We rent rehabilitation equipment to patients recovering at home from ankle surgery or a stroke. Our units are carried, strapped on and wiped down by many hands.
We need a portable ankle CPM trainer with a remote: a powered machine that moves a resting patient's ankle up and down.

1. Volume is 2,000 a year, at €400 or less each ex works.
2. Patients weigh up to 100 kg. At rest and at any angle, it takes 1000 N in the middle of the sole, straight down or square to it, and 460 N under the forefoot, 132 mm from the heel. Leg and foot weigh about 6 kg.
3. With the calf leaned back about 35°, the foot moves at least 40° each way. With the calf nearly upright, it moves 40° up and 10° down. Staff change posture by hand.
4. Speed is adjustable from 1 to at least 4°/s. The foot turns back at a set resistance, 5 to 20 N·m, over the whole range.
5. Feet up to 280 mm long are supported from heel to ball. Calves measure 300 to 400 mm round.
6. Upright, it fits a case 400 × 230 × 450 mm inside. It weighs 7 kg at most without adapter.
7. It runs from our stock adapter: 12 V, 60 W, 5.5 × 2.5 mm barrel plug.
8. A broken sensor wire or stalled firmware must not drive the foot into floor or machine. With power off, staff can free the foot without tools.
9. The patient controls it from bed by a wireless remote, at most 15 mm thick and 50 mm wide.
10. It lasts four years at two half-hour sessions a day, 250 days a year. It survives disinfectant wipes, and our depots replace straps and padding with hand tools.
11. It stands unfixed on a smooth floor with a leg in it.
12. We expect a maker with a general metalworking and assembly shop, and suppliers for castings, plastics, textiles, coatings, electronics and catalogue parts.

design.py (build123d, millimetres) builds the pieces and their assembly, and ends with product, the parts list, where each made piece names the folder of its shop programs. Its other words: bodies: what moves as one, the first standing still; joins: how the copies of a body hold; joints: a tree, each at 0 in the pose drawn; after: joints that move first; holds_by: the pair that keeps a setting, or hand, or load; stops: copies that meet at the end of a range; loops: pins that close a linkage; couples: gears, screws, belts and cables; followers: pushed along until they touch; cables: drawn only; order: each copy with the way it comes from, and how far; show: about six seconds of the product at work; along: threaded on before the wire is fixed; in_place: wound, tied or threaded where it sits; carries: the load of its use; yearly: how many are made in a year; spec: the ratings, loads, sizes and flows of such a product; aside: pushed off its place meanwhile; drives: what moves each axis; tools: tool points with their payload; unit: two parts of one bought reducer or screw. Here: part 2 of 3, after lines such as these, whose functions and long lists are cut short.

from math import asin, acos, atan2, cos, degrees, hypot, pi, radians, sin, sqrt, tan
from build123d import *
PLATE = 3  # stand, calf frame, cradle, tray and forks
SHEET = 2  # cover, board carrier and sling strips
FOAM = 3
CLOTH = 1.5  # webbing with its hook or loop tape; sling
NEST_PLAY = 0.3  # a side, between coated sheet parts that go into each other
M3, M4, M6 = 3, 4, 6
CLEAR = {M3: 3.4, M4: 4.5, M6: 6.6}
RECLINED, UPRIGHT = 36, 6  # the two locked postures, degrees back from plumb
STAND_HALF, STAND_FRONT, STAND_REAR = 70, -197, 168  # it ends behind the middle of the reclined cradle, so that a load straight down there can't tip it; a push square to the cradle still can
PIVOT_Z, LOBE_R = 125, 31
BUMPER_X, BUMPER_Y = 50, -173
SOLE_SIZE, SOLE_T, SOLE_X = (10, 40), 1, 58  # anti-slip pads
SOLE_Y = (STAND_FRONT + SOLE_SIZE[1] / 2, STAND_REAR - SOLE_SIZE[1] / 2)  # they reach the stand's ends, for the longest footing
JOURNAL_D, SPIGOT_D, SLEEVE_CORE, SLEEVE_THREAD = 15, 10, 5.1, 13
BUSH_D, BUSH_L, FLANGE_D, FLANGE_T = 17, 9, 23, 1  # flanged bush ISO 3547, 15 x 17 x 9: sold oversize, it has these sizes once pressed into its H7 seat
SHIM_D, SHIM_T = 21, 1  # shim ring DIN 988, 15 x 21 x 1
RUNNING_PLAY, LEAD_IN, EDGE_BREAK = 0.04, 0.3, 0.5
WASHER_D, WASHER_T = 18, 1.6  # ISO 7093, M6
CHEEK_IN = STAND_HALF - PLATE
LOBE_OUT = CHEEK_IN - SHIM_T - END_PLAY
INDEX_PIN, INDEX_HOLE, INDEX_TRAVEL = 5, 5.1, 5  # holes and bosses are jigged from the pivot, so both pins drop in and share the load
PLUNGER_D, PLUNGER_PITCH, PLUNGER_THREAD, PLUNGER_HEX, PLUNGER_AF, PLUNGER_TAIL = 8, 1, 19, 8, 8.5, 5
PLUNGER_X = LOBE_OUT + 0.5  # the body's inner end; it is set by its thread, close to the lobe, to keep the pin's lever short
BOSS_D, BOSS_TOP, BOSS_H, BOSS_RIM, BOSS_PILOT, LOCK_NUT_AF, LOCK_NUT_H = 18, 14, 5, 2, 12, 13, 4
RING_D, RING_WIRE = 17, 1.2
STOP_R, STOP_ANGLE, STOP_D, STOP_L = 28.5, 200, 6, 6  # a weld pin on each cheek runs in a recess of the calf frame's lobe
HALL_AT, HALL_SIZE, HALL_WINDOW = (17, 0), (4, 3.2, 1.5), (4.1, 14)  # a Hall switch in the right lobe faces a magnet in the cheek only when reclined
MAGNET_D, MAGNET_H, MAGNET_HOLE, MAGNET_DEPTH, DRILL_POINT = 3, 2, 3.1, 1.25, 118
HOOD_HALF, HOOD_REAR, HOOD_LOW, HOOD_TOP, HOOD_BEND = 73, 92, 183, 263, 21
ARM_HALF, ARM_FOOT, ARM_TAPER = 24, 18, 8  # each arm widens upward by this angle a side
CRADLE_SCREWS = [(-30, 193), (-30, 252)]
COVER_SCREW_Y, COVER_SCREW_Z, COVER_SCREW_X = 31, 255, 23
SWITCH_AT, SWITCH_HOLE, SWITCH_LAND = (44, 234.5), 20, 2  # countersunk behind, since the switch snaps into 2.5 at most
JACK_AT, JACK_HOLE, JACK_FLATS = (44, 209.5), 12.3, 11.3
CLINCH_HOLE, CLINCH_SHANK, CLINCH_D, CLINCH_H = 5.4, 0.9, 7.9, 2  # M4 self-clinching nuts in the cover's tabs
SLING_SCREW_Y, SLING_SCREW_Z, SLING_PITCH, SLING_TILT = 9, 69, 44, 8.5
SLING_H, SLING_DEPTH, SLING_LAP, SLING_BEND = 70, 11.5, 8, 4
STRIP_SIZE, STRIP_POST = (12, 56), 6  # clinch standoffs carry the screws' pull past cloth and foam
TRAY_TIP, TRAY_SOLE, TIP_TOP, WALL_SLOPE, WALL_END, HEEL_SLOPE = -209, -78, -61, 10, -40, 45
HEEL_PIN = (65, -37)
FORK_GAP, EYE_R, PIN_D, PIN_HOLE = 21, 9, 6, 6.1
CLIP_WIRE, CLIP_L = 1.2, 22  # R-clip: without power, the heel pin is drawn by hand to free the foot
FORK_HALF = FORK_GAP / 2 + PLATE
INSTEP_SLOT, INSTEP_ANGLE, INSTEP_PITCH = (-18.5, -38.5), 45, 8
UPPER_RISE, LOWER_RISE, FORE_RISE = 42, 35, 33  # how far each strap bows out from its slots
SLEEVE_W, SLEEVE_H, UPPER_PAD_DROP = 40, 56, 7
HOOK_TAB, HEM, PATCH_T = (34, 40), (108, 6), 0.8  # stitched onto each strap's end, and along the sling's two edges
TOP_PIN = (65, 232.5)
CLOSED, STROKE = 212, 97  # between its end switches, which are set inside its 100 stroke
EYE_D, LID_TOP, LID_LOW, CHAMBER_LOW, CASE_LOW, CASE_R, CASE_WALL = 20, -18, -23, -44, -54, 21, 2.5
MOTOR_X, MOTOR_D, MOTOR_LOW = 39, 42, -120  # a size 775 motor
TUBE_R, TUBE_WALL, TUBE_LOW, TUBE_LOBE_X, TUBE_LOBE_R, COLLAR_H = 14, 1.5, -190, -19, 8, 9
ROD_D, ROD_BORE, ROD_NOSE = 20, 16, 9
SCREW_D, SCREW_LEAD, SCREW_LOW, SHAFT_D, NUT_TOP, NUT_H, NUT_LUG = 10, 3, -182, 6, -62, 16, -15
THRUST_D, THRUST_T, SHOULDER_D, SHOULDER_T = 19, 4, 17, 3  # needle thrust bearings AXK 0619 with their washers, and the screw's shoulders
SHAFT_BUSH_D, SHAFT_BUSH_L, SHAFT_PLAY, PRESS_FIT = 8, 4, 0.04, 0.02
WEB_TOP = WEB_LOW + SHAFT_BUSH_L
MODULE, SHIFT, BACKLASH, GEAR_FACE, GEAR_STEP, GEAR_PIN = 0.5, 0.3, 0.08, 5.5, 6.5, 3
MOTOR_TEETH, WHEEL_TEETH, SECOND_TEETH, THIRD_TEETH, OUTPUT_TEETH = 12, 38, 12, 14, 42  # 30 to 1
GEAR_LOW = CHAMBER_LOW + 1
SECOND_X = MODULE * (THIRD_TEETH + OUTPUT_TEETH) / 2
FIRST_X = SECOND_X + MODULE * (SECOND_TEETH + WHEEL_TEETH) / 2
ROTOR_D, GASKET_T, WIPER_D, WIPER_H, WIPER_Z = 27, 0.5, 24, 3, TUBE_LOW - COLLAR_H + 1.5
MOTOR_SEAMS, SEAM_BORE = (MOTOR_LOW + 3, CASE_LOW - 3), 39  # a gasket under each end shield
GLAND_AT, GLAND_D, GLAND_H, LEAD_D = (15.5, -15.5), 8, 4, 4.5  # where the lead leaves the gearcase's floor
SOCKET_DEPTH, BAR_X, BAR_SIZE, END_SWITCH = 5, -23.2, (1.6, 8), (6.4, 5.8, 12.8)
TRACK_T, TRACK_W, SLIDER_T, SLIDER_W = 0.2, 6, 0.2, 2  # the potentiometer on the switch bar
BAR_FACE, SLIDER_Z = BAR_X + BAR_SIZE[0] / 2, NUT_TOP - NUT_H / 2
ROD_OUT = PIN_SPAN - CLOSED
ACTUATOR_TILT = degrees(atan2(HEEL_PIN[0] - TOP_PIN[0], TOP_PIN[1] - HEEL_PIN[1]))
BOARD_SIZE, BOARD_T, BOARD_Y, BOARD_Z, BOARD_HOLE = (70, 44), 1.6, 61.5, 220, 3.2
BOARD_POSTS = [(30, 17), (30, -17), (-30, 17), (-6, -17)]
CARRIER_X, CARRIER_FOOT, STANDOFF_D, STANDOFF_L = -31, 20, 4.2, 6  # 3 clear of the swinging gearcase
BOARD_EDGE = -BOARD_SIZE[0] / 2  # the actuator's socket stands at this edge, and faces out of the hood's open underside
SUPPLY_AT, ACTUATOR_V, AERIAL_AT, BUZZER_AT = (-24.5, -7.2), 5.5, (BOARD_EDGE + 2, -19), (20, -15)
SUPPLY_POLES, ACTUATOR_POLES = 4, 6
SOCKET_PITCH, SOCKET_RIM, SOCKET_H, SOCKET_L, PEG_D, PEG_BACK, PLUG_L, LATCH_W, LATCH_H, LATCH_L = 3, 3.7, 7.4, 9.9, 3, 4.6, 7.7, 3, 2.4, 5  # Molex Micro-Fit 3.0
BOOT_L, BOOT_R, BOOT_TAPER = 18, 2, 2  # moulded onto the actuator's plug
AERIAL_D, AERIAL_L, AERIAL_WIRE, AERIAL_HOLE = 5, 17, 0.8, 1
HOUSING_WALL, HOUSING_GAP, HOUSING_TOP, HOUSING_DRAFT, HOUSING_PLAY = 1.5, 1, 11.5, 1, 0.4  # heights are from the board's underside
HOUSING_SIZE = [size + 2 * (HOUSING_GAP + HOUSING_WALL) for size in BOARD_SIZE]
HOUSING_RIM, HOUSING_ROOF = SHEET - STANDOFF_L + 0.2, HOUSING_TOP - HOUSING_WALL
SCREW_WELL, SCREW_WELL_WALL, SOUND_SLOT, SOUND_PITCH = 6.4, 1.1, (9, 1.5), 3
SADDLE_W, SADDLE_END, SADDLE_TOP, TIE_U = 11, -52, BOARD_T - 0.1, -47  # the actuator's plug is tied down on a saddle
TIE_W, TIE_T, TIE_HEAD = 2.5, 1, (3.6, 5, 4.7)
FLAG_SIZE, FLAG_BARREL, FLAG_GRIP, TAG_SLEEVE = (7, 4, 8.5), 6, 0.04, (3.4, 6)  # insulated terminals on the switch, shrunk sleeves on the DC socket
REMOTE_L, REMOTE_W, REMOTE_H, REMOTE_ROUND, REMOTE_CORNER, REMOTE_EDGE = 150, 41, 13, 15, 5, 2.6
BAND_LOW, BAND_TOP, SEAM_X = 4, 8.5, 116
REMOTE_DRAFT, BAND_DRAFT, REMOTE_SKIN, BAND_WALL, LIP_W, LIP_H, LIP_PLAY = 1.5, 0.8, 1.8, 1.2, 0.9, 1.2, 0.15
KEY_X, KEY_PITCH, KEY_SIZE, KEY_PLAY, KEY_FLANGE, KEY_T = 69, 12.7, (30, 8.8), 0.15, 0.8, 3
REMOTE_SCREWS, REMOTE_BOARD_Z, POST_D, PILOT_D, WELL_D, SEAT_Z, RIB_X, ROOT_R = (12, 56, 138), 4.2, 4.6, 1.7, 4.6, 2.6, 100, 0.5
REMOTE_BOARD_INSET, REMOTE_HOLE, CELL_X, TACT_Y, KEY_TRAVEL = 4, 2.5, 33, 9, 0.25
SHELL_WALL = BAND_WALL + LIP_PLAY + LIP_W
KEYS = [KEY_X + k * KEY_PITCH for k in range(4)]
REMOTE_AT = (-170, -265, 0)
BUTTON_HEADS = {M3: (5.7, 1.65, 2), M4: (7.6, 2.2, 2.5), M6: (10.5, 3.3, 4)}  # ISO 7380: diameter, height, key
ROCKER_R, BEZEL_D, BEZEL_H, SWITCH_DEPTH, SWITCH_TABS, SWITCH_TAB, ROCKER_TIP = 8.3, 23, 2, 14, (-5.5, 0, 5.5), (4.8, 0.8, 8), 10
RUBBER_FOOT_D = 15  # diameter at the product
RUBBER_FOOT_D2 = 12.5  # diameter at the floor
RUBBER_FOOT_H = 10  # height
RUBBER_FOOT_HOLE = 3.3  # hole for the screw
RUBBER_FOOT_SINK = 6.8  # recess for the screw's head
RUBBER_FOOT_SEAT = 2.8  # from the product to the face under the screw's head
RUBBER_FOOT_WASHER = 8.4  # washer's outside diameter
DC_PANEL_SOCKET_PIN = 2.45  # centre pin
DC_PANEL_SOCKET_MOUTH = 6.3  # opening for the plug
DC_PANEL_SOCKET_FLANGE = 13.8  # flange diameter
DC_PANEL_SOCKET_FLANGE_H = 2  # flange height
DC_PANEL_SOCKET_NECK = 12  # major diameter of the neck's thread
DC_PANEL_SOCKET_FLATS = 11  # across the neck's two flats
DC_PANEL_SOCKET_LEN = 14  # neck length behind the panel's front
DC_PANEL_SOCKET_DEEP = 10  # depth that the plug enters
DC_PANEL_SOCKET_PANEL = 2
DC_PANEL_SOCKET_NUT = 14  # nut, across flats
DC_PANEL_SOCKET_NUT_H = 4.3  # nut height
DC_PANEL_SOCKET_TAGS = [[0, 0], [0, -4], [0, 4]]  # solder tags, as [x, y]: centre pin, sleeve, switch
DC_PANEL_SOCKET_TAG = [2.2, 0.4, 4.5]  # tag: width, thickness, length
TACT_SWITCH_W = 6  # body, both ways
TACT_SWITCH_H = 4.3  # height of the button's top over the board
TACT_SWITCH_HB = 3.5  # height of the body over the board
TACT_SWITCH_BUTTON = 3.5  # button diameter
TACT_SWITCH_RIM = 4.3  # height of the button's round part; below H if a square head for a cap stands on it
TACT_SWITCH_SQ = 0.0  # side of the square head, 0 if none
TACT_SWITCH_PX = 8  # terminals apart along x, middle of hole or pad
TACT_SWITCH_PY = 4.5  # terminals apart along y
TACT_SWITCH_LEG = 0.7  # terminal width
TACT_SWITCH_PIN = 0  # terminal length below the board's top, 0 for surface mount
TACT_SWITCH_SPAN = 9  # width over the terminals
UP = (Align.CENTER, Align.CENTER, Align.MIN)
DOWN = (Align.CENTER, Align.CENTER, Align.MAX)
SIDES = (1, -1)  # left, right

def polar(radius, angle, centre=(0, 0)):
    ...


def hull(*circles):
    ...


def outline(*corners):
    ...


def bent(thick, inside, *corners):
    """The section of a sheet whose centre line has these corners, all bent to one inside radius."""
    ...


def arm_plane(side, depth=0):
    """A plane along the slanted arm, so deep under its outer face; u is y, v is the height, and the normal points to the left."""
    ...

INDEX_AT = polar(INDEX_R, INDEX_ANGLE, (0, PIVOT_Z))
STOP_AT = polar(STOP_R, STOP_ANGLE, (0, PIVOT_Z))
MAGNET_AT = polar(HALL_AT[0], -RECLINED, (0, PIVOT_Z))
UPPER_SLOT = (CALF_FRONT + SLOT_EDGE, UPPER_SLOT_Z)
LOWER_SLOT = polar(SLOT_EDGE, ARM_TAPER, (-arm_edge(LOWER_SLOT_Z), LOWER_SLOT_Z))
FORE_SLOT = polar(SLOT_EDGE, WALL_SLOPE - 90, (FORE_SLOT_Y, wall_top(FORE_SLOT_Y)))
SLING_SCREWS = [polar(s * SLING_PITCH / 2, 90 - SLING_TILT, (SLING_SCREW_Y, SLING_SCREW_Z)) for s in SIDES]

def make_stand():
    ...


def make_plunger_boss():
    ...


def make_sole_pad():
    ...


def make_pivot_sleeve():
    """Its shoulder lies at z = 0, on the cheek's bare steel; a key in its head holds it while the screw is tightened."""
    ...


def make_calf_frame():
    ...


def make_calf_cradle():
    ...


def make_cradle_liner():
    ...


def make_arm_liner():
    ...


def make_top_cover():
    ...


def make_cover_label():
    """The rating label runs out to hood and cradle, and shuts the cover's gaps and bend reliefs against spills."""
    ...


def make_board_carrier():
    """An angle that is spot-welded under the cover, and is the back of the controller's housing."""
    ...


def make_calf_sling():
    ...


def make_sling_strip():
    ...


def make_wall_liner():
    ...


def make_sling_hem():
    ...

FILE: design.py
# ---------------------------------------------------------------- linear actuator, bought whole
def gear(teeth, shift, phase=0):
    """An involute spur gear's outline, with a tooth, or at phase 0.5 a gap, on +u."""
    pressure, pitch = radians(20), MODULE * teeth / 2
    base, tip, root = pitch * cos(pressure), pitch + MODULE * (1 + shift), pitch - MODULE * (1.25 - shift)
    thick = (MODULE * (pi / 2 + 2 * shift * tan(pressure)) - BACKLASH / 2) / (2 * pitch) + tan(pressure) - pressure
    half = lambda r: degrees(thick - tan(acos(min(base / r, 1))) + acos(min(base / r, 1)))
    edges = []
    for k in range(teeth):
        at = 360 * (k + phase) / teeth
        up, down = ([polar(r, at + s * half(r)) for r in (root, (root + tip) / 2, tip)] for s in (-1, 1))
        edges += [Edge.make_three_point_arc(*up), Edge.make_line(up[-1], down[-1]), Edge.make_three_point_arc(*down[::-1]), Edge.make_line(down[0], polar(root, at + 360 / teeth - half(root)))]
    return Face(Wire(edges))


def case_plan(inset=0):
    return hull((MOTOR_X, 0, CASE_R - inset), (0, 0, CASE_R - inset), (TUBE_LOBE_X, 0, TUBE_LOBE_R + 1 - inset), (0, 0, CASE_R - inset))


def tube_plan(inset=0):
    return hull((0, 0, TUBE_R - inset), (TUBE_LOBE_X, 0, TUBE_LOBE_R - inset))


def make_gearcase_lid():
    with BuildPart() as lid:
        with BuildSketch(Plane.XY.offset(LID_LOW)):
            add(case_plan())
        extrude(amount=LID_TOP - LID_LOW)
        chamfer(lid.edges().group_by(Axis.Z)[-1], 1)
        with Locations((0, 0, LID_TOP)):
            Cylinder(EYE_D / 2, EYE_R - LID_TOP, align=UP)
        chamfer(lid.edges().group_by(Axis.Z)[-1], 1.5)
        with Locations(Plane.YZ):
            Hole(PIN_HOLE / 2)
        with BuildSketch(Plane.XY.offset(LID_LOW)):  # a lip that locates gasket and case
            add(case_plan(CASE_WALL + 0.05))
            add(case_plan(CASE_WALL + 1), mode=Mode.SUBTRACT)
        extrude(amount=-2 * GASKET_T)
        with Locations((0, 0, LID_LOW)):  # seat of the screw's upper bush
            Cylinder(SHAFT_BUSH_D / 2, SHAFT_BUSH_L, align=UP, mode=Mode.SUBTRACT)
    return lid.part


def make_gearcase():
    with BuildPart() as case:
        with BuildSketch(Plane.XY.offset(CASE_LOW)):
            add(case_plan())
        extrude(amount=LID_LOW - GASKET_T - CASE_LOW)
        with BuildSketch(Plane.XY.offset(CHAMBER_LOW)):
            add(case_plan(CASE_WALL))
        extrude(amount=LID_LOW - CHAMBER_LOW, mode=Mode.SUBTRACT)
        with Locations((0, 0, CHAMBER_LOW)):  # seats of the screw's lower bush and its two thrust bearings
            CounterBoreHole(SHAFT_BUSH_D / 2, THRUST_D / 2 + 0.1, CHAMBER_LOW - WEB_TOP)
        with Locations((0, 0, CASE_LOW)):
            Cylinder(THRUST_D / 2 + 0.1, THRUST_T, align=UP, mode=Mode.SUBTRACT)
        with Locations((*GLAND_AT, CASE_LOW)):
            Cone(GLAND_D / 2 - 0.7, GLAND_D / 2, GLAND_H, align=DOWN)
        with Locations((*GLAND_AT, CHAMBER_LOW), (TUBE_LOBE_X, 0, CHAMBER_LOW)):  # ways for the lead, and for its cores to the switch bar
            Hole(LEAD_D / 2)
        with Locations((MOTOR_X, 0)):
            Hole(4.5, -CASE_LOW)
        with BuildSketch(Plane.XY.offset(CASE_LOW)):  # sockets for the tube and the switch bar
            add(tube_plan())
            add(tube_plan(TUBE_WALL), mode=Mode.SUBTRACT)
            with Locations((BAR_X, 0)):
                Rectangle(*BAR_SIZE)
        extrude(amount=SOCKET_DEPTH, mode=Mode.SUBTRACT)
        with Locations((FIRST_X, 0, CHAMBER_LOW), (SECOND_X, 0, CHAMBER_LOW)):
            Cylinder(GEAR_PIN / 2, LID_LOW - CHAMBER_LOW, align=UP)
    return case.part


def make_gearcase_gasket():
    with BuildPart() as gasket:
        with BuildSketch(Plane.XY.offset(LID_LOW)):
            add(case_plan())
            add(case_plan(CASE_WALL), mode=Mode.SUBTRACT)
        extrude(amount=-GASKET_T)
    return gasket.part


def make_motor_can():
    with BuildPart() as can:
        with Locations((0, 0, MOTOR_LOW)):
            Cylinder(MOTOR_D / 2, CASE_LOW - MOTOR_LOW, align=UP)
        fillet(can.edges().group_by(Axis.Z)[0], 1)
        with BuildSketch(*[Plane.XY.offset(z) for z in MOTOR_SEAMS]):  # seams of the two end shields
            Circle(MOTOR_D)
            Circle(SEAM_BORE / 2, mode=Mode.SUBTRACT)
        extrude(amount=GASKET_T, mode=Mode.SUBTRACT)
        with Locations((0, 0, MOTOR_LOW + 5)):  # the room inside the magnets
            Cylinder(ROTOR_D / 2 + 0.5, CASE_LOW - MOTOR_LOW - 8, align=UP, mode=Mode.SUBTRACT)
        with Locations((0, 0, MOTOR_LOW + 1.5)):
            Cylinder(2.03, CASE_LOW - MOTOR_LOW, align=UP, mode=Mode.SUBTRACT)
        with Locations((0, 0, MOTOR_LOW)):  # heads of the two tie screws
            with PolarLocations(14, 2):
                Cone(2, 2.8, 2, align=DOWN)
    return can.part


def make_motor_armature():
    with BuildPart() as armature:
        with Locations((0, 0, MOTOR_LOW + 2)):
            Cylinder(2, GEAR_LOW - MOTOR_LOW - 2, align=UP)
        with Locations((0, 0, MOTOR_LOW + 6)):
            Cylinder(5, 10, align=UP)  # commutator
        with Locations((0, 0, MOTOR_LOW + 16)):
            Cylinder(ROTOR_D / 2, 42, align=UP)  # wound core
        with Locations((0, 0, MOTOR_LOW + 5.1)):
            Cylinder(3.5, CASE_LOW - MOTOR_LOW - 8.2, align=UP)  # spacers, up to the two bearings
        with BuildSketch(Plane.XY.offset(GEAR_LOW)):
            add(gear(MOTOR_TEETH, SHIFT, 0.5))
        extrude(amount=GEAR_FACE)
    return armature.part


def cluster(pinion, low):
    with BuildPart() as wheel:
        with BuildSketch(Plane.XY.offset(low)):
            add(gear(WHEEL_TEETH, -SHIFT))
        extrude(amount=GEAR_FACE)
        with BuildSketch(Plane.XY.offset(low + GEAR_FACE)):
            add(gear(pinion, SHIFT, 0.5))
        extrude(amount=GEAR_STEP)
        with Locations((0, 0, CHAMBER_LOW + 0.1)):  # the hub fills the height between floor and lid
            Cylinder(GEAR_PIN / 2 + 0.8, LID_LOW - CHAMBER_LOW - 0.2, align=UP)
        Hole(GEAR_PIN / 2 + 0.03, CLOSED)
    return wheel.part


def make_first_gear():
    return cluster(SECOND_TEETH, GEAR_LOW)


def make_second_gear():
    return cluster(THIRD_TEETH, GEAR_LOW + GEAR_STEP)


def make_lead_screw():
    """Tr10x3, with the output wheel; its thread is drawn plain."""
    with BuildPart() as screw:
        with Locations((0, 0, SCREW_LOW)):
            Cylinder(SCREW_D / 2, CASE_LOW - SHOULDER_T - SCREW_LOW, align=UP)
            chamfer(screw.edges().group_by(Axis.Z)[0], 1)
            Cylinder((SHAFT_D - SHAFT_PLAY) / 2, LID_LOW + SHAFT_BUSH_L - 0.5 - SCREW_LOW, align=UP)
        with Locations((0, 0, CASE_LOW - SHAFT_PLAY)):  # the shoulder leads the rod's push into the lower thrust bearing
            Cylinder(SHOULDER_D / 2, SHOULDER_T, align=DOWN)
        with BuildSketch(Plane.XY.offset(GEAR_LOW + 2 * GEAR_STEP)):
            add(gear(OUTPUT_TEETH, -SHIFT))
        extrude(amount=GEAR_FACE)
        with Locations((0, 0, WEB_TOP + THRUST_T + SHAFT_PLAY)):  # the wheel's hub leads its pull into the upper one
            Cylinder(SHOULDER_D / 2, SHOULDER_T, align=UP)
            Cylinder(SHAFT_D / 2 + 0.9, 2 * GEAR_STEP, align=UP)
    return screw.part


def make_outer_tube():
    with BuildPart() as tube:
        with BuildSketch(Plane.XY.offset(TUBE_LOW)):
            add(tube_plan())
        extrude(amount=CASE_LOW + SOCKET_DEPTH - TUBE_LOW)
        screws = [Plane((*polar(TUBE_R - 0.5, 45), CASE_LOW - 5), z_dir=(1, 1, 0)), Plane((TUBE_LOBE_X - TUBE_LOBE_R + 0.7, 0, TUBE_LOW + 6), z_dir=(-1, 0, 0))]
        with Locations(*screws):  # heads of the screws that hold it to the case and to the collar
            Cone(3, 2.2, 2.4, align=UP)
            with Locations((0, 0, 2.4)):
                Box(3, 0.7, 2, mode=Mode.SUBTRACT)
                Box(0.7, 3, 2, mode=Mode.SUBTRACT)
        with BuildSketch(Plane.XY.offset(TUBE_LOW)):
            add(tube_plan(TUBE_WALL))
        extrude(amount=CASE_LOW + SOCKET_DEPTH - TUBE_LOW, mode=Mode.SUBTRACT)
    return tube.part


def make_tube_collar():
    with BuildPart() as collar:
        with BuildSketch(Plane.XY.offset(TUBE_LOW)):
            add(tube_plan(-0.3))
        extrude(amount=-COLLAR_H)
        fillet(collar.edges().group_by(Axis.Z)[0], 1)
        with BuildSketch(Plane.XY.offset(TUBE_LOW)):
            add(tube_plan(TUBE_WALL - PRESS_FIT))
            with Locations((BAR_X, 0)):
                Rectangle(*BAR_SIZE, mode=Mode.SUBTRACT)
        extrude(amount=7)
        Hole(ROD_D / 2 + 0.05, CLOSED)
        with Locations((0, 0, WIPER_Z)):
            Cylinder(WIPER_D / 2, WIPER_H, align=UP, mode=Mode.SUBTRACT)
    return collar.part


def make_push_rod():
    """Drawn fully in."""
    with BuildPart() as rod:
        with Locations((0, 0, NUT_TOP - NUT_H)):
            Cylinder(ROD_D / 2, NUT_TOP - NUT_H + CLOSED + ROD_NOSE, align=DOWN)
            chamfer(rod.edges().group_by(Axis.Z)[0], 1)
            Cylinder(ROD_BORE / 2, NUT_TOP - NUT_H - SCREW_LOW + 5, align=DOWN, mode=Mode.SUBTRACT)
        with Locations(Plane.YZ.shift_origin((0, 0, -CLOSED))):
            Hole(PIN_HOLE / 2)
    return rod.part


def make_drive_nut():
    """Its lug runs in the tube's lobe, which keeps it from turning, and trips the end switches."""
    with BuildPart() as nut:
        with BuildSketch(Plane.XY.offset(NUT_TOP)):
            add(tube_plan(TUBE_WALL + 0.15))
        extrude(amount=-NUT_H)
        split(bisect_by=Plane.YZ.offset(NUT_LUG))
        with Locations((0, 0, NUT_TOP - NUT_H)):
            Cylinder(ROD_BORE / 2, 6, align=DOWN)
        Hole(SCREW_D / 2 + 0.05, CLOSED)
    return nut.part


def make_switch_bar():
    """A strip of circuit board in the tube's lobe, which carries the end switches, their diodes and the potentiometer's track."""
    with BuildPart() as bar:
        with Locations((BAR_X, 0, TUBE_LOW)):
            Box(*BAR_SIZE, CASE_LOW + SOCKET_DEPTH - TUBE_LOW, align=UP)
    return bar.part


def make_end_switch():
    """A subminiature microswitch; its plunger lies at z = 0."""
    with BuildPart() as switch:
        with Locations((BAR_FACE + END_SWITCH[0] / 2, 0)):
            Box(*END_SWITCH)
        with Locations((NUT_LUG - 1, 0, 0)):
            Sphere(1.4)
    return switch.part


def make_potentiometer_track():
    """A conductive-plastic track of 10 kOhm beside its collector, between the two end switches."""
    with BuildPart() as track:
        with Locations((BAR_FACE + TRACK_T / 2, 0, SLIDER_Z - STROKE / 2)):
            Box(TRACK_T, TRACK_W, STROKE + 2 * SLIDER_W)
    return track.part


def make_potentiometer_slider():
    """A leaf on the nut's lug; its two dimples press on track and collector."""
    foot, tip = NUT_LUG - SLIDER_T / 2, BAR_FACE + TRACK_T
    with BuildPart() as slider:
        with BuildSketch(Plane.XY.offset(SLIDER_Z)):
            add(bent(SLIDER_T, SLIDER_T, (foot, 4), (foot, 0), (tip + 1.5, -3.5), (tip, -1.5), (tip + 0.8, 0), (tip, 1.5), (tip + 0.8, 3)))
        extrude(amount=SLIDER_W / 2, both=True)
    return slider.part


# ---------------------------------------------------------------- electrics
def make_controller_board():
    with BuildPart() as board:
        with BuildSketch():
            RectangleRounded(*BOARD_SIZE, 2)
            with Locations(*BOARD_POSTS):
                Circle(BOARD_HOLE / 2, mode=Mode.SUBTRACT)
            with Locations((BOARD_EDGE + PEG_BACK, ACTUATOR_V)):
                Circle(PEG_D / 2, mode=Mode.SUBTRACT)
            with Locations(AERIAL_AT):
                Circle(AERIAL_HOLE / 2, mode=Mode.SUBTRACT)
        extrude(amount=BOARD_T)
    return board.part


def housing_block(inset):
    """The housing and its saddle as one drafted block, so far inside; inside, a wall parts the two."""
    saddle_l = -HOUSING_SIZE[0] / 2 - SADDLE_END + (-inset if inset else HOUSING_GAP)
    with BuildPart() as block:
        with BuildSketch(Plane.XY.offset(HOUSING_RIM)):
            RectangleRounded(*[size - 2 * inset for size in HOUSING_SIZE], 2 * HOUSING_WALL + HOUSING_GAP - inset)
        extrude(amount=HOUSING_TOP - inset - HOUSING_RIM, taper=HOUSING_DRAFT)
        fillet(block.edges().group_by(Axis.Z)[-1], 1.5 * HOUSING_WALL - inset)
        with BuildSketch(Plane.XY.offset(HOUSING_RIM)), Locations((SADDLE_END + inset, ACTUATOR_V)):
            RectangleRounded(saddle_l, SADDLE_W - 2 * inset, 0.8, align=(Align.MIN, Align.CENTER))
        extrude(amount=SADDLE_TOP - inset - HOUSING_RIM, taper=HOUSING_DRAFT)
        if inset:
            fillet(block.edges().filter_by_position(Axis.Z, SADDLE_TOP - inset - 0.01, SADDLE_TOP - inset + 0.01), 0.4)
    return block.part


def housing_wells():
    """The four screws sit deep, and hold housing and board together."""
    floor = BOARD_T + HOUSING_WALL
    with BuildPart() as wells:
        with Locations(*[(*at, floor) for at in BOARD_POSTS]):
            Cone(SCREW_WELL / 2, SCREW_WELL / 2 + (HOUSING_TOP - floor) * tan(radians(HOUSING_DRAFT)), HOUSING_TOP - floor, align=UP)
        fillet(wells.edges().group_by(Axis.Z)[0], 0.3)
        with Locations(*[(*at, floor) for at in BOARD_POSTS]):
            Cylinder(CLEAR[M3] / 2, HOUSING_WALL, align=DOWN)
    return wells.part


def make_controller_housing():
    """A tub over board and aerial, which the carrier shuts; only the two sockets and the buzzer have openings."""
    post, deep = SCREW_WELL / 2 + SCREW_WELL_WALL, HOUSING_ROOF - BOARD_T
    slot, reach = LATCH_W + 2 * HOUSING_PLAY, 2 * HOUSING_WALL
    with BuildPart() as housing:
        add(housing_block(0))
        add(housing_block(HOUSING_WALL), mode=Mode.SUBTRACT)
        with Locations(*[(*at, BOARD_T) for at in BOARD_POSTS]):
            Cone(post, post + deep * tan(radians(HOUSING_DRAFT)), deep, align=UP)
        fillet(post_roots(housing, HOUSING_ROOF), 0.4)
        add(housing_wells(), mode=Mode.SUBTRACT)
        with BuildSketch(Plane.XY.offset(SADDLE_TOP)), Locations((BOARD_EDGE - HOUSING_GAP, ACTUATOR_V)):  # the notch for the actuator's plug
            Rectangle(2 * reach, socket_width(ACTUATOR_POLES) + 2 * HOUSING_PLAY)
        extrude(amount=HOUSING_TOP, taper=-HOUSING_DRAFT, mode=Mode.SUBTRACT)
        with BuildSketch(Plane.XY.offset(HOUSING_ROOF)):  # room for its latch, the window for the supply's socket and latch, and the buzzer's slots
            with Locations((BOARD_EDGE, ACTUATOR_V)):
                RectangleRounded(2 * (LATCH_L + HOUSING_PLAY), slot, 0.5)
            with Locations(SUPPLY_AT):
                RectangleRounded(SOCKET_H + 2 * HOUSING_PLAY, socket_width(SUPPLY_POLES) + 2 * HOUSING_PLAY, 0.5)
                RectangleRounded(SOCKET_H / 2 + LATCH_H + 3 * HOUSING_PLAY, slot, 0.5, align=(Align.MAX, Align.CENTER))
            with Locations(BUZZER_AT), GridLocations(SOUND_PITCH, 0, 3, 1):
                SlotOverall(*SOUND_SLOT, rotation=90)
        extrude(amount=HOUSING_WALL, mode=Mode.SUBTRACT)
    return housing.part


def socket_width(poles):
    return SOCKET_PITCH * poles / 2 + SOCKET_RIM


def boot_width(poles):
    return SOCKET_PITCH * poles / 2 + 1


def plug_noses(poles):
    """A plug's two rows of noses; one row is bevelled, so that it enters one way only."""
    with BuildPart() as noses:
        with GridLocations(SOCKET_PITCH, SOCKET_PITCH, poles // 2, 2):
            Box(2.5, 2.5, 6.5, align=DOWN)
        chamfer(noses.edges().filter_by(Axis.Z).group_by(Axis.Y)[0], 0.6)
    return noses.part


def make_socket(poles, angled=False):
    """A header; its mouth lies at z = 0. An upright one stands on its back; an angled one has the board toward -y."""
    with BuildPart() as socket:
        Box(socket_width(poles), SOCKET_H, SOCKET_L, align=DOWN)
        add(plug_noses(poles), mode=Mode.SUBTRACT)
        with Locations((0, SOCKET_H / 2, -2)):
            Box(1.4, 2, 2)  # the latch's catch
        if angled:
            with Locations(Plane.XZ.offset(SOCKET_H / 2)), Locations((0, -PEG_BACK)):
                Cylinder(PEG_D / 2 - 0.05, BOARD_T + 1, align=UP)
    return socket.part

def make_plug(poles, boot=False):
    side = SOCKET_H / 2
    with BuildPart() as plug:
        Box(socket_width(poles), SOCKET_H, PLUG_L, align=UP)
        add(plug_noses(poles))
        with BuildSketch(Plane.YZ), Locations((side, 0)):  # the latch
            add(outline((-0.2, 1), (1.4, 1), (1.4, -3.1), (0.4, -3.1), (1.2, -LATCH_L), (LATCH_H, -LATCH_L), (LATCH_H, 6), (1.4, 6), (1.4, 3), (-0.2, 3)))
        extrude(amount=LATCH_W / 2, both=True)
        if boot:
            with BuildSketch(Plane.XY.offset(PLUG_L)):
                RectangleRounded(boot_width(poles), SOCKET_H, BOOT_R)
            extrude(amount=BOOT_L, taper=BOOT_TAPER)
    return plug.part


def make_cable_tie():
    """Drawn tight round saddle and boot, with its tail cut off; y is the height over the board's underside."""
    side, shoulder = SADDLE_W / 2, boot_width(ACTUATOR_POLES) / 2 - BOOT_R
    corner = BOOT_R - (BOARD_EDGE - PLUG_L - TIE_U) * tan(radians(BOOT_TAPER))
    right = [(side, HOUSING_RIM, 0), (side, SADDLE_TOP, 0), (shoulder, BOARD_T + SOCKET_H - BOOT_R, corner)]
    bundle = right + [(-u, v, r) for u, v, r in right[::-1]]
    with BuildPart() as tie:
        with BuildSketch():
            add(hull(*[(u, v, r + TIE_T) for u, v, r in bundle]))
            add(hull(*bundle), mode=Mode.SUBTRACT)
        extrude(amount=TIE_W / 2, both=True)
        with Locations((side + TIE_HEAD[0] / 2, (HOUSING_RIM + SADDLE_TOP) / 2)):
            Box(*TIE_HEAD)
    return tie.part


def make_aerial():
    """A helix in a shrunk sleeve, lying on the board, whose top is at z = 0; its leg goes down through the board, and it points to +y."""
    with BuildPart() as aerial:
        with BuildSketch(Plane.XZ.offset(AERIAL_WIRE)), Locations((0, AERIAL_D / 2)):
            Circle(AERIAL_D / 2)
        extrude(amount=-AERIAL_L)
        fillet(aerial.edges().sort_by(Axis.Y)[-1], 1.5)
        Cylinder(AERIAL_WIRE / 2, 2 * (BOARD_T + 1))
    return aerial.part


def make_posture_sensor():
    """A Hall switch in a flat TO-92 case; its three legs, cut short for the lead, point to +y."""
    with BuildPart() as sensor:
        Box(*HALL_SIZE, align=UP)
        chamfer(sensor.edges().filter_by(Axis.Y).group_by(Axis.Z)[-1], 0.5)
        with Locations((0, HALL_SIZE[1] / 2, 0.4)), GridLocations(1.27, 0, 3, 1):
            Box(0.4, 3, 0.4, align=(Align.CENTER, Align.MIN, Align.CENTER))
    return sensor.part


def make_flag_terminal():
    """Its mouth lies at z = 0, and its wire leaves toward -x."""
    with BuildPart() as terminal:
        Box(*FLAG_SIZE, align=DOWN)
        with BuildSketch(Plane.YZ), Locations((0, FLAG_SIZE[1] / 2 - FLAG_SIZE[2])):
            Circle(FLAG_SIZE[1] / 2 - 0.2)
        extrude(amount=-FLAG_SIZE[0] / 2 - FLAG_BARREL)
        Box(SWITCH_TAB[0], SWITCH_TAB[1] - FLAG_GRIP, SWITCH_TAB[2], align=DOWN, mode=Mode.SUBTRACT)
    return terminal.part


def make_tag_sleeve():
    with BuildPart() as sleeve:
        with BuildSketch():
            SlotOverall(TAG_SLEEVE[0], 2.4)
            Rectangle(*DC_PANEL_SOCKET_TAG[:2], mode=Mode.SUBTRACT)
        extrude(amount=-TAG_SLEEVE[1])
    return sleeve.part


def make_switch_body():
    r = SWITCH_HOLE / 2 - 0.15
    with BuildPart() as body:
        Cylinder(BEZEL_D / 2, BEZEL_H, align=UP)
        fillet(body.edges().group_by(Axis.Z)[-1], BEZEL_H / 2)
        Cylinder(r, SWITCH_DEPTH, align=DOWN)
        with BuildSketch(Plane.XZ):  # the sprung wings, which catch in the countersink
            for s in SIDES:
                add(outline((s * (r - 1), -SWITCH_LAND), (s * (r - 0.05), -SWITCH_LAND), (s * (r + 0.6), -SWITCH_LAND - 0.65), (s * (r - 0.2), 1 - SWITCH_DEPTH), (s * (r - 1), 1 - SWITCH_DEPTH)))
        extrude(amount=2, both=True)
        Sphere(ROCKER_R + 0.2, mode=Mode.SUBTRACT)
        with Locations(*[(0, y, -SWITCH_DEPTH) for y in SWITCH_TABS]):
            Box(*SWITCH_TAB, align=DOWN)
    return body.part


def make_switch_rocker():
    with BuildPart() as rocker:
        with Locations(Rot(ROCKER_TIP, 0, 0)):
            Sphere(ROCKER_R)
            with Locations((0, 0, -ROCKER_R / 2)):
                Box(2 * ROCKER_R, 2 * ROCKER_R, ROCKER_R, align=DOWN, mode=Mode.SUBTRACT)
            for s, align in ((1, Align.MIN), (-1, Align.MAX)):
                with Locations(Location((0, 0, BEZEL_H - 0.2), (s * ROCKER_TIP, 0, 0))):
                    Box(3 * ROCKER_R, 3 * ROCKER_R, 2 * ROCKER_R, align=(Align.CENTER, align, Align.MIN), mode=Mode.SUBTRACT)
    return rocker.part


def make_dc_panel_socket_body():
    with BuildPart() as body:
        Cylinder(DC_PANEL_SOCKET_NECK / 2, DC_PANEL_SOCKET_LEN, align=(Align.CENTER, Align.CENTER, Align.MAX))
        Box(DC_PANEL_SOCKET_NECK, DC_PANEL_SOCKET_FLATS, 2 * DC_PANEL_SOCKET_LEN, mode=Mode.INTERSECT)  # two flats keep it from turning
        Cylinder(DC_PANEL_SOCKET_FLANGE / 2, DC_PANEL_SOCKET_FLANGE_H, align=(Align.CENTER, Align.CENTER, Align.MIN))
        chamfer(body.edges().group_by(Axis.Z)[-1], 0.5)
        with Locations((0, 0, DC_PANEL_SOCKET_FLANGE_H)):
            Cylinder(DC_PANEL_SOCKET_MOUTH / 2, DC_PANEL_SOCKET_DEEP, align=(Align.CENTER, Align.CENTER, Align.MAX), mode=Mode.SUBTRACT)
    return body.part


def make_dc_panel_socket_metal():
    wide, thick, long = DC_PANEL_SOCKET_TAG
    with BuildPart() as metal:
        with Locations((0, 0, DC_PANEL_SOCKET_FLANGE_H - DC_PANEL_SOCKET_DEEP)):
            Cylinder(DC_PANEL_SOCKET_PIN / 2, DC_PANEL_SOCKET_DEEP - 1, align=(Align.CENTER, Align.CENTER, Align.MIN))
        fillet(metal.edges().group_by(Axis.Z)[-1], 0.3 * DC_PANEL_SOCKET_PIN)
        for x, y in DC_PANEL_SOCKET_TAGS:
            with Locations((x, y, -DC_PANEL_SOCKET_LEN - long / 2)):
                Box(wide, thick, long)
            with Locations(Location((x, y, -DC_PANEL_SOCKET_LEN - 0.65 * long), (90, 0, 0))):
                Cylinder(0.28 * wide, 2, mode=Mode.SUBTRACT)  # wire eye
    return metal.part


def make_dc_panel_socket_nut():
    with BuildPart() as nut:
        with BuildSketch(Plane.XY.offset(-DC_PANEL_SOCKET_PANEL)):
            RegularPolygon(DC_PANEL_SOCKET_NUT / 2, 6, major_radius=False, rotation=30)
            Circle(DC_PANEL_SOCKET_NECK / 2 + 0.02, mode=Mode.SUBTRACT)
        extrude(amount=-DC_PANEL_SOCKET_NUT_H)
    return nut.part


# ---------------------------------------------------------------- remote
def remote_plan(inset):
    side, round_r, corner_r = REMOTE_W / 2 - inset, REMOTE_ROUND - inset, REMOTE_CORNER - inset
    return outline((inset, -side, round_r), (REMOTE_L - inset, -side, corner_r), (REMOTE_L - inset, side, corner_r), (inset, side, round_r))


def remote_block(inset, rim, end, edge=0, draft=REMOTE_DRAFT):
    """The remote's plan, so far inside, drafted from the height rim to the height end, where its edge is rounded."""
    with BuildPart() as block:
        with BuildSketch(Plane.XY.offset(rim)):
            add(remote_plan(inset))
        extrude(amount=abs(end - rim), dir=(0, 0, 1 if end > rim else -1), taper=draft)
        if edge:
            fillet(block.edges().group_by(Axis.Z)[-1 if end > rim else 0], edge)
    return block.part


def seam(way):
    """What is cut from the white face (way 1) or from the black end (way -1), where the two meet."""
    with BuildPart() as cut:
        with BuildSketch(Plane.XZ):
            low = BAND_TOP if way < 0 else 0
            lean = lambda z: SEAM_X - way * (z - BAND_TOP) * tan(radians(REMOTE_DRAFT))
            add(outline((lean(low), low), (SEAM_X + way * REMOTE_L, low), (SEAM_X + way * REMOTE_L, 2 * REMOTE_H), (lean(2 * REMOTE_H), 2 * REMOTE_H)))
        extrude(amount=REMOTE_W, both=True)
    return cut.part


def screw_posts(places):
    """Posts that come down from the top onto the board and take the screws."""
    low = REMOTE_BOARD_Z + BOARD_T
    with BuildPart() as posts:
        with Locations(*[(x, 0, low) for x in places]):
            Cone(POST_D / 2, POST_D / 2 + 0.12, REMOTE_H - REMOTE_SKIN - low, align=UP)
            Cylinder(PILOT_D / 2, REMOTE_H - REMOTE_SKIN - low, align=UP, mode=Mode.SUBTRACT)
    return posts.part


def post_roots(part, height):
    """The edges where posts and bosses stand on a shell's inner face."""
    return [e for e in part.edges().filter_by(GeomType.CIRCLE) if e.is_closed and abs(e.arc_center.Z - height) < 0.01 and e.radius > POST_D / 2]


def screw_wells():
    with BuildPart() as wells:
        with Locations(*[(x, 0, 0) for x in REMOTE_SCREWS]):
            Cylinder(WELL_D / 2, SEAT_Z, align=UP)
            Cylinder(REMOTE_HOLE / 2, REMOTE_BOARD_Z, align=UP)
    return wells.part


def face_room():
    return remote_block(SHELL_WALL, BAND_TOP - LIP_H, REMOTE_H - REMOTE_SKIN, 0.6)


def frame_room():
    return remote_block(BAND_WALL, BAND_LOW, REMOTE_H - REMOTE_SKIN, 1, draft=BAND_DRAFT)


def back_room():
    return remote_block(SHELL_WALL, BAND_LOW + LIP_H, REMOTE_SKIN, 0.6)


def make_remote_face():
    with BuildPart() as face:
        add(remote_block(0, BAND_TOP, REMOTE_H, REMOTE_EDGE))
        add(remote_block(BAND_WALL + LIP_PLAY, BAND_TOP, BAND_TOP - LIP_H, draft=0))
        add(face_room(), mode=Mode.SUBTRACT)
        add(seam(1), mode=Mode.SUBTRACT)
        add(screw_posts(REMOTE_SCREWS[:2]))
        fillet(post_roots(face, REMOTE_H - REMOTE_SKIN), ROOT_R)
        with BuildSketch(Plane.XY.offset(REMOTE_H)):
            with Locations(*[(x, 0) for x in KEYS]):
                SlotOverall(KEY_SIZE[0] + 2 * KEY_PLAY, KEY_SIZE[1] + 2 * KEY_PLAY, rotation=90)
        extrude(amount=-REMOTE_SKIN, mode=Mode.SUBTRACT)
    return face.part


def make_remote_frame():
    """The band round the side and the end cap over the aerial, in one."""
    with BuildPart() as frame:
        add(remote_block(0, BAND_LOW, REMOTE_H, REMOTE_EDGE, draft=BAND_DRAFT))
        add(frame_room(), mode=Mode.SUBTRACT)
        add(seam(-1), mode=Mode.SUBTRACT)
        add(screw_posts(REMOTE_SCREWS[2:]))
        fillet(post_roots(frame, REMOTE_H - REMOTE_SKIN), ROOT_R)
    return frame.part


def make_remote_back():
    with BuildPart() as back:
        add(remote_block(0, BAND_LOW, 0, REMOTE_EDGE))
        add(remote_block(BAND_WALL + LIP_PLAY, BAND_LOW, BAND_LOW + LIP_H, draft=0))
        add(back_room(), mode=Mode.SUBTRACT)
        with Locations((RIB_X, 0, REMOTE_SKIN)):  # carries the board under the keys
            Box(1, KEY_SIZE[0], REMOTE_BOARD_Z - REMOTE_SKIN, align=UP)
        with Locations(*[(x, 0, REMOTE_SKIN) for x in REMOTE_SCREWS]):
            Cone(WELL_D / 2 + 1.4, WELL_D / 2 + 1.3, REMOTE_BOARD_Z - REMOTE_SKIN, align=UP)
        rib_roots = back.edges().filter_by(Axis.Y).filter_by(lambda e: abs(e.center().X - RIB_X) < 1).group_by(Axis.Z)[0]
        fillet(post_roots(back, REMOTE_SKIN) + list(rib_roots), ROOT_R)
        add(screw_wells(), mode=Mode.SUBTRACT)
    return back.part


def make_remote_key():
    """A bar that rocks on two switches; its flange keeps it under the face."""
    with BuildPart() as key:
        with BuildSketch():
            SlotOverall(KEY_SIZE[0] + 1.6, KEY_SIZE[1] + 1.6, rotation=90)
        extrude(amount=KEY_FLANGE)
        with BuildSketch():
            SlotOverall(*KEY_SIZE, rotation=90)
        extrude(amount=KEY_T)
        fillet(key.edges().group_by(Axis.Z)[-1], 0.4)
    return key.part


def make_remote_board():
    with BuildPart() as board:
        with BuildSketch():
            add(remote_plan(REMOTE_BOARD_INSET))
            with Locations(*[(x, 0) for x in REMOTE_SCREWS]):
                Circle(REMOTE_HOLE / 2, mode=Mode.SUBTRACT)
        extrude(amount=BOARD_T)
    return board.part


def make_tact_switch_body():
    side, pin = TACT_SWITCH_W / 2, TACT_SWITCH_PX / 2
    leg = [(side - 0.3, 1), (side - 0.3, 1.3), (side + 0.7, 1.3), (side + 0.7, 0.3), (TACT_SWITCH_SPAN / 2, 0.3), (TACT_SWITCH_SPAN / 2, 0), (side + 0.4, 0), (side + 0.4, 1)]
    if TACT_SWITCH_PIN:  # kinked, so that it holds in the board until it is soldered
        leg = [(side - 0.3, 1), (side - 0.3, 1.3), (pin + 0.15, 1.3), (pin + 0.15, 0), (TACT_SWITCH_SPAN / 2, -1), (pin + 0.15, -2), (pin + 0.1, -TACT_SWITCH_PIN),
               (pin - 0.1, -TACT_SWITCH_PIN), (pin - 0.15, -2), (TACT_SWITCH_SPAN / 2 - 0.3, -1), (pin - 0.15, 0), (pin - 0.15, 1)]
    with BuildPart() as body:
        with Locations((0, 0, (TACT_SWITCH_HB - 0.4) / 2)):
            Box(TACT_SWITCH_W, TACT_SWITCH_W, TACT_SWITCH_HB - 0.4)
        with Locations((0, 0, TACT_SWITCH_HB - 0.2)):
            Box(TACT_SWITCH_W - 0.3, TACT_SWITCH_W - 0.3, 0.4)  # the steel cover
        with Locations(*[(s * 0.38 * TACT_SWITCH_W, t * 0.38 * TACT_SWITCH_W, TACT_SWITCH_HB + 0.1) for s in (-1, 1) for t in (-1, 1)]):
            Cylinder(0.07 * TACT_SWITCH_W, 0.2)  # the pegs that rivet it on
        with Locations((0, 0, TACT_SWITCH_HB)):
            Cylinder(TACT_SWITCH_BUTTON / 2 + 0.1, 2.6, mode=Mode.SUBTRACT)
        for y in (-TACT_SWITCH_PY / 2, TACT_SWITCH_PY / 2):
            with BuildSketch(Plane.XZ.offset(y)):
                with BuildLine():
                    Polyline(*leg, close=True)
                make_face()
                mirror(about=Plane.YZ)
            extrude(amount=TACT_SWITCH_LEG / 2, both=True)
    return body.part


def make_tact_switch_button():
    with BuildPart() as button:
        with Locations((0, 0, TACT_SWITCH_HB - 0.8)):
            Cylinder(TACT_SWITCH_BUTTON / 2, TACT_SWITCH_RIM - TACT_SWITCH_HB + 0.8, align=(Align.CENTER, Align.CENTER, Align.MIN))
        chamfer(button.faces().sort_by(Axis.Z)[-1].edges(), 0.15)
        if TACT_SWITCH_SQ:
            with Locations((0, 0, (TACT_SWITCH_RIM + TACT_SWITCH_H) / 2)):
                Box(TACT_SWITCH_SQ, TACT_SWITCH_SQ, TACT_SWITCH_H - TACT_SWITCH_RIM)  # a cap presses onto it
    return button.part


def make_coin_cell():
    with BuildPart() as cell:
        Cylinder(10, 3.2, align=UP)
        fillet(cell.edges().filter_by(GeomType.CIRCLE), 0.4)
    return cell.part


def make_cell_clip():
    dips = [(middle + y, 3.325 if y else 3.1) for middle in (-6, 6) for y in (-2, 0, 2)]  # they press on the cell
    with BuildPart() as clip:
        with BuildSketch(Plane.YZ):
            add(bent(0.25, 0.2, (-12.5, 0.125), (-10.3, 0.125), (-10.3, 3.325), *dips, (10.3, 3.325), (10.3, 0.125), (12.5, 0.125)))
        extrude(amount=4, both=True)
        with BuildSketch(Plane.XZ):  # the tab that the cell stops against
            add(bent(0.25, 0.2, (3, 3.325), (10.3, 3.325), (10.3, 0.8)))
        extrude(amount=2.5, both=True)
    return clip.part


# ---------------------------------------------------------------- standard parts
def make_button_screw(d, length):
    wide, high, key = BUTTON_HEADS[d]
    with BuildPart() as screw:
        with BuildSketch(Plane.XZ):
            with BuildLine():
                Polyline((0.2 * wide, high), (0, high), (0, -length), (0.4 * d, -length), (d / 2, 0.1 * d - length), (d / 2, 0), (wide / 2, 0), (wide / 2, 0.15 * high))
                ThreePointArc((wide / 2, 0.15 * high), (0.38 * wide, 0.66 * high), (0.2 * wide, high))
            make_face()
        revolve(axis=Axis.Z)
        with BuildSketch(Plane.XY.offset(high)):
            RegularPolygon(key / 2, 6, major_radius=False)
        extrude(amount=-0.6 * high, mode=Mode.SUBTRACT)
    return screw.part


def make_tapping_screw():
    with BuildPart() as screw:
        Cylinder(2.1, 1.8, align=UP)
        fillet(screw.edges().group_by(Axis.Z)[-1], 0.7)
        Cylinder(1.1, 6.3, align=DOWN)
        with Locations((0, 0, -6.3)):
            Cone(0.2, 1.1, 1.7, align=DOWN)
        with Locations((0, 0, 1.8)):
            Box(2.2, 0.5, 2, mode=Mode.SUBTRACT)
            Box(0.5, 2.2, 2, mode=Mode.SUBTRACT)
    return screw.part


def make_ring(bore, outside, thick):
    """A washer, gasket, plain bush, thrust bearing or clinch standoff."""
    with BuildPart() as ring:
        Cylinder(outside / 2, thick, align=UP)
        Hole(bore / 2)
    return ring.part


def make_clinch_nut():
    with BuildPart() as nut:
        Cylinder(CLINCH_D / 2, CLINCH_H, align=UP)
        Cylinder(CLINCH_HOLE / 2, CLINCH_SHANK, align=DOWN)
        Hole(M4 / 2)
    return nut.part


def make_nut(bore, flats, high):
    with BuildPart() as nut:
        Cylinder(flats / 2 / cos(pi / 6), high, align=UP)
        chamfer(nut.edges().filter_by(GeomType.CIRCLE), 0.8)
        with BuildSketch():
            RegularPolygon(flats / 2, 6, major_radius=False)
        extrude(amount=high, mode=Mode.INTERSECT)
        Hole(bore / 2)
    return nut.part


def make_pivot_bush():
    """Steel strip lined with bronze and PTFE; the flange's back lies at z = 0."""
    with BuildPart() as bush:
        Cylinder(BUSH_D / 2, BUSH_L - FLANGE_T, align=DOWN)
        chamfer(bush.edges().group_by(Axis.Z)[0], LEAD_IN)
        Cylinder(FLANGE_D / 2, FLANGE_T, align=UP)
        Hole(JOURNAL_D / 2)
        fillet(bush.edges().filter_by(GeomType.CIRCLE).group_by(Axis.Z)[-1].sort_by(SortBy.RADIUS)[0], 0.9 * FLANGE_T)
    return bush.part


def make_r_clip():
    """Its straight leg lies on the x axis, through the pin's cross hole; the loop is toward -x."""
    grip, loop, bend, rise = (PIN_D + CLIP_WIRE) / 2 + 0.02, 2.4 * CLIP_WIRE, 2 * CLIP_WIRE, 3.2 * CLIP_WIRE
    waist = sqrt((grip + bend) ** 2 - rise ** 2)  # the bends before and behind the pin have their centres at (-waist, rise) and (waist, rise)
    back = -waist - sqrt((bend + loop) ** 2 - (rise - loop) ** 2)
    tip, to_loop, to_pin = CLIP_L + back - loop - CLIP_WIRE / 2, loop / (loop + bend), grip / (grip + bend)
    with BuildPart() as clip:
        with BuildLine() as wire:
            run = Line((tip, 0), (back, 0))
            for end in ((back - to_loop * (waist + back), loop + to_loop * (rise - loop)), (-to_pin * waist, to_pin * rise), (to_pin * waist, to_pin * rise), polar(bend, -40, (waist, rise))):
                run = TangentArc(run @ 1, end, tangent=run % 1)
        with BuildSketch(Plane.YZ.offset(tip)):
            Circle(CLIP_WIRE / 2)
        sweep(path=wire.line)
    return clip.part


def make_stop_pin():
    with BuildPart() as pin:
        Cylinder(STOP_D / 2, STOP_L, align=UP)
        chamfer(pin.edges().group_by(Axis.Z)[-1], 0.3)
        Cylinder(STOP_D / 2 + 0.75, 0.8, align=UP)
    return pin.part


def make_magnet():
    with BuildPart() as magnet:
        Cylinder(MAGNET_D / 2, MAGNET_H, align=UP)
        chamfer(magnet.edges().filter_by(GeomType.CIRCLE), 0.15)
    return magnet.part


def make_rubber_foot_foot():
    with BuildPart() as foot:
        with Locations((0, 0, -RUBBER_FOOT_H / 2)):
            Cone(RUBBER_FOOT_D2 / 2, RUBBER_FOOT_D / 2, RUBBER_FOOT_H)
        fillet(foot.edges().group_by(Axis.Z)[0], 0.08 * RUBBER_FOOT_H + 0.3)
        with Locations((0, 0, -RUBBER_FOOT_H / 2)):
            Cylinder(RUBBER_FOOT_HOLE / 2, RUBBER_FOOT_H, mode=Mode.SUBTRACT)
        with Locations((0, 0, -(RUBBER_FOOT_H + RUBBER_FOOT_SEAT) / 2)):
            Cylinder(RUBBER_FOOT_SINK / 2, RUBBER_FOOT_H - RUBBER_FOOT_SEAT, mode=Mode.SUBTRACT)
        with Locations((0, 0, 0.5 - RUBBER_FOOT_SEAT)):
            Cylinder(RUBBER_FOOT_WASHER / 2, 1, mode=Mode.SUBTRACT)  # the washer, moulded in
    return foot.part


def make_rubber_foot_washer():
    with BuildPart() as washer:
        with Locations((0, 0, 0.5 - RUBBER_FOOT_SEAT)):
            Cylinder(RUBBER_FOOT_WASHER / 2, 1)
            Cylinder(RUBBER_FOOT_HOLE / 2, 1, mode=Mode.SUBTRACT)
    return washer.part


def make_plunger_body():
    """Its inner end lies at z = 0."""
    with BuildPart() as body:
        Cylinder(PLUNGER_D / 2, PLUNGER_THREAD, align=UP)
        chamfer(body.edges().group_by(Axis.Z)[0], 0.6)
        with BuildSketch(Plane.XY.offset(PLUNGER_THREAD)):
            RegularPolygon(PLUNGER_AF / 2, 6, major_radius=False)
        extrude(amount=PLUNGER_HEX)
        Hole(INDEX_PIN / 2 + 0.03)
    return body.part


def make_plunger_pin():
    """The hardened, sprung pin with its split ring, which hangs toward -y; the ring's two turns are drawn closed"""
    eye = PLUNGER_THREAD + PLUNGER_HEX + PLUNGER_TAIL / 2
    with BuildPart() as pin:
        with Locations((0, 0, 0.5 - INDEX_TRAVEL)):
            Cylinder(INDEX_PIN / 2, eye + PLUNGER_TAIL / 2 + INDEX_TRAVEL - 0.5, align=UP)
        chamfer(pin.edges().filter_by(GeomType.CIRCLE), 0.4)
        with BuildSketch(Plane.YZ), Locations(*[(0, eye + s * 0.45 * RING_WIRE) for s in SIDES]):
            Circle(RING_WIRE / 2)
        revolve(axis=Axis((0, -RING_D / 2, 0), (0, 0, 1)))
    return pin.part


# ---------------------------------------------------------------- places
STAND = Pos(0, 0, SOLE_T)
CALF = STAND * Pos(0, 0, PIVOT_Z) * Rot(-RECLINED, 0, 0)
TRAY = CALF
ACTUATOR = CALF * Pos(0, *TOP_PIN) * Rot(ACTUATOR_TILT, 0, 0)
ROD = ACTUATOR * Pos(0, 0, -ROD_OUT)
BOARD = CALF * Plane((CARRIER_X - STANDOFF_L, BOARD_Y, BOARD_Z), x_dir=(0, 0, 1), z_dir=(-1, 0, 0)).location
UPPER = CALF * Pos(0, *UPPER_SLOT) * Rot(180, 0, 0)
LOWER = CALF * Pos(0, *LOWER_SLOT) * Rot(180 + ARM_TAPER, 0, 0)
FORE = TRAY * Pos(0, *FORE_SLOT) * Rot(90 + WALL_SLOPE, 0, 0)
INSTEP = TRAY * Pos(0, *INSTEP_SLOT) * Rot(90 + INSTEP_ANGLE, 0, 0)
REMOTE = Pos(*REMOTE_AT)
REMOTE_TOP = REMOTE * Pos(0, 0, REMOTE_BOARD_Z + BOARD_T)  # the top of its board
BOWS = [UPPER * Pos(0, UPPER_RISE), LOWER * Pos(0, LOWER_RISE), FORE * Pos(0, FORE_RISE)]
SHIN_PADS = [BOWS[0] * Pos(0, 0, UPPER_PAD_DROP), BOWS[1]]
SLING_FACE = CALF * Pos(0, SLING_SCREW_Y, SLING_SCREW_Z) * Rot(90 - SLING_TILT, 0, 0) * Pos(0, 0, CLOTH - SLING_DEPTH)


def outward(side, x, y=0, z=0):
    """At this distance from the middle, with z pointing out to that side and y up."""
    return Plane((side * x, y, z), x_dir=(0, side, 0), z_dir=(side, 0, 0)).location


def rearward(x, z):
    return Plane((x, HOOD_REAR, z), x_dir=(-1, 0, 0), z_dir=(0, 1, 0)).location


SWITCH = CALF * outward(-1, HOOD_HALF, *SWITCH_AT)
JACK = CALF * outward(-1, HOOD_HALF, *JACK_AT)
SUPPLY_SOCKET = BOARD * Pos(*SUPPLY_AT, BOARD_T + SOCKET_L) * Rot(0, 0, 90)
ACTUATOR_SOCKET = BOARD * Plane((BOARD_EDGE, ACTUATOR_V, BOARD_T + SOCKET_H / 2), x_dir=(0, -1, 0), z_dir=(-1, 0, 0)).location
COVER_SCREWS = [CALF * outward(s, HOOD_HALF, COVER_SCREW_Y, COVER_SCREW_Z) for s in SIDES] + [CALF * rearward(s * COVER_SCREW_X, COVER_SCREW_Z) for s in SIDES]
COVER_NUTS = [place * Pos(0, 0, -PLATE - play - SHEET) for place, play in zip(COVER_SCREWS, (NEST_PLAY, NEST_PLAY, 0, 0))]
BUMPERS = [STAND * Pos(s * BUMPER_X, BUMPER_Y, PLATE) for s in SIDES]
SLING_POSTS = [CALF * arm_plane(s).location * Pos(*at) * Rot(0, 90 - 90 * s, 0) for s in SIDES for at in SLING_SCREWS]
PINS = [CALF * outward(1, FORK_HALF, *TOP_PIN), TRAY * outward(1, FORK_HALF, *HEEL_PIN) * Rot(0, 0, 180)]

if __name__ == "__main__":
    arm_liner, wall_liner = make_arm_liner(), make_wall_liner()
    m3x6, m3x8, m4x8, m6x12 = (make_button_screw(*size) for size in ((M3, 6), (M3, 8), (M4, 8), (M6, 12)))
    assembly = Compound(children=[
        STAND * make_stand(),  # Stand-1
        *[STAND * outward(s, STAND_HALF, *INDEX_AT) * make_plunger_boss() for s in SIDES],  # Plunger boss
        *[STAND * outward(s, CHEEK_IN, *STOP_AT) * Rot(180, 0, 0) * make_stop_pin() for s in SIDES],  # Stop pin
        STAND * outward(-1, CHEEK_IN + MAGNET_DEPTH - MAGNET_H, *MAGNET_AT) * make_magnet(),  # Posture magnet-1
        *[STAND * outward(s, STAND_HALF + BOSS_H, *INDEX_AT) * make_nut(PLUNGER_D, LOCK_NUT_AF, LOCK_NUT_H) for s in SIDES],  # Plunger lock nut
        *[STAND * outward(s, PLUNGER_X, *INDEX_AT) * make_plunger_body() for s in SIDES],  # Plunger body
        *[STAND * outward(s, PLUNGER_X, *INDEX_AT) * make_plunger_pin() for s in SIDES],  # Plunger pin
        *[place * Rot(180, 0, 0) * make_rubber_foot_foot() for place in BUMPERS],  # Bumper
        *[place * Rot(180, 0, 0) * make_rubber_foot_washer() for place in BUMPERS],  # Bumper washer
        *[place * Pos(0, 0, RUBBER_FOOT_SEAT) * m3x6 for place in BUMPERS],  # Bumper screw
        *[Pos(s * SOLE_X, y) * make_sole_pad() for s in SIDES for y in SOLE_Y],  # Anti-slip pad
        *[STAND * outward(s, CHEEK_IN, 0, PIVOT_Z) * make_pivot_sleeve() for s in SIDES],  # Pivot sleeve
        *[STAND * outward(s, STAND_HALF, 0, PIVOT_Z) * make_ring(6.4, WASHER_D, WASHER_T) for s in SIDES],  # Pivot washer
        *[STAND * outward(s, STAND_HALF + WASHER_T, 0, PIVOT_Z) * m6x12 for s in SIDES],  # Pivot screw
        CALF * make_calf_frame(),  # Calf frame-1
        *[CALF * outward(s, LOBE_OUT) * make_ring(JOURNAL_D, SHIM_D, SHIM_T) for s in SIDES],  # Pivot shim
        CALF * outward(-1, LOBE_OUT - HALL_SIZE[2], *HALL_AT) * make_posture_sensor(),  # Posture sensor-1
        CALF * make_calf_cradle(),  # Calf cradle-1
        *[CALF * outward(s, HOOD_HALF, *at) * m3x6 for s in SIDES for at in CRADLE_SCREWS],  # Cradle screw
        CALF * make_cradle_liner(),  # Cradle liner-1
        *[CALF * arm_plane(s, PLATE + FOAM / 2).location * arm_liner for s in SIDES],  # Arm liner
        CALF * make_calf_sling(),  # Calf sling-1
        *[SLING_FACE * Pos(0, s * (SLING_H - HEM[1]) / 2) * make_sling_hem() for s in SIDES],  # Sling hem

        *[CALF * arm_plane(s, PLATE + STRIP_POST - SHEET / 2).location * Pos(SLING_SCREW_Y, SLING_SCREW_Z) * Rot(0, 0, -SLING_TILT) * make_sling_strip() for s in SIDES],  # Sling strip
        *[place * Pos(0, 0, -PLATE - STRIP_POST) * make_ring(M3, STANDOFF_D, STRIP_POST) for place in SLING_POSTS],  # Sling standoff
        *[place * m3x8 for place in SLING_POSTS],  # Sling screw
        CALF * make_top_cover(),  # Top cover-1
        CALF * Pos(0, 0, HOOD_TOP) * make_cover_label(),  # Cover label-1
        *[place * Rot(180, 0, 0) * make_clinch_nut() for place in COVER_NUTS],  # Cover nut
        *[place * m4x8 for place in COVER_SCREWS],  # Cover screw
        CALF * make_board_carrier(),  # Board carrier-1
        *[BOARD * Pos(*at, -STANDOFF_L) * make_ring(M3, STANDOFF_D, STANDOFF_L) for at in BOARD_POSTS],  # Standoff
        BOARD * make_controller_board(),  # Controller board-1
        BOARD * make_controller_housing(),  # Controller housing-1
        *[BOARD * Pos(*at, BOARD_T + HOUSING_WALL) * m3x8 for at in BOARD_POSTS],  # Board screw
        SUPPLY_SOCKET * make_socket(SUPPLY_POLES),  # Supply socket-1
        SUPPLY_SOCKET * make_plug(SUPPLY_POLES),  # Supply plug-1
        ACTUATOR_SOCKET * make_socket(ACTUATOR_POLES, angled=True),  # Actuator socket-1
        ACTUATOR_SOCKET * make_plug(ACTUATOR_POLES, boot=True),  # Actuator plug-1
        BOARD * Plane.YZ.shift_origin((0, ACTUATOR_V, 0)).offset(TIE_U).location * make_cable_tie(),  # Cable tie-1
        BOARD * Pos(*AERIAL_AT, BOARD_T) * make_aerial(),  # Aerial-1
        SWITCH * make_switch_body(),  # Power switch-1
        SWITCH * make_switch_rocker(),  # Switch rocker-1
        *[SWITCH * Pos(0, y, -SWITCH_DEPTH) * make_flag_terminal() for y in SWITCH_TABS],  # Flag terminal
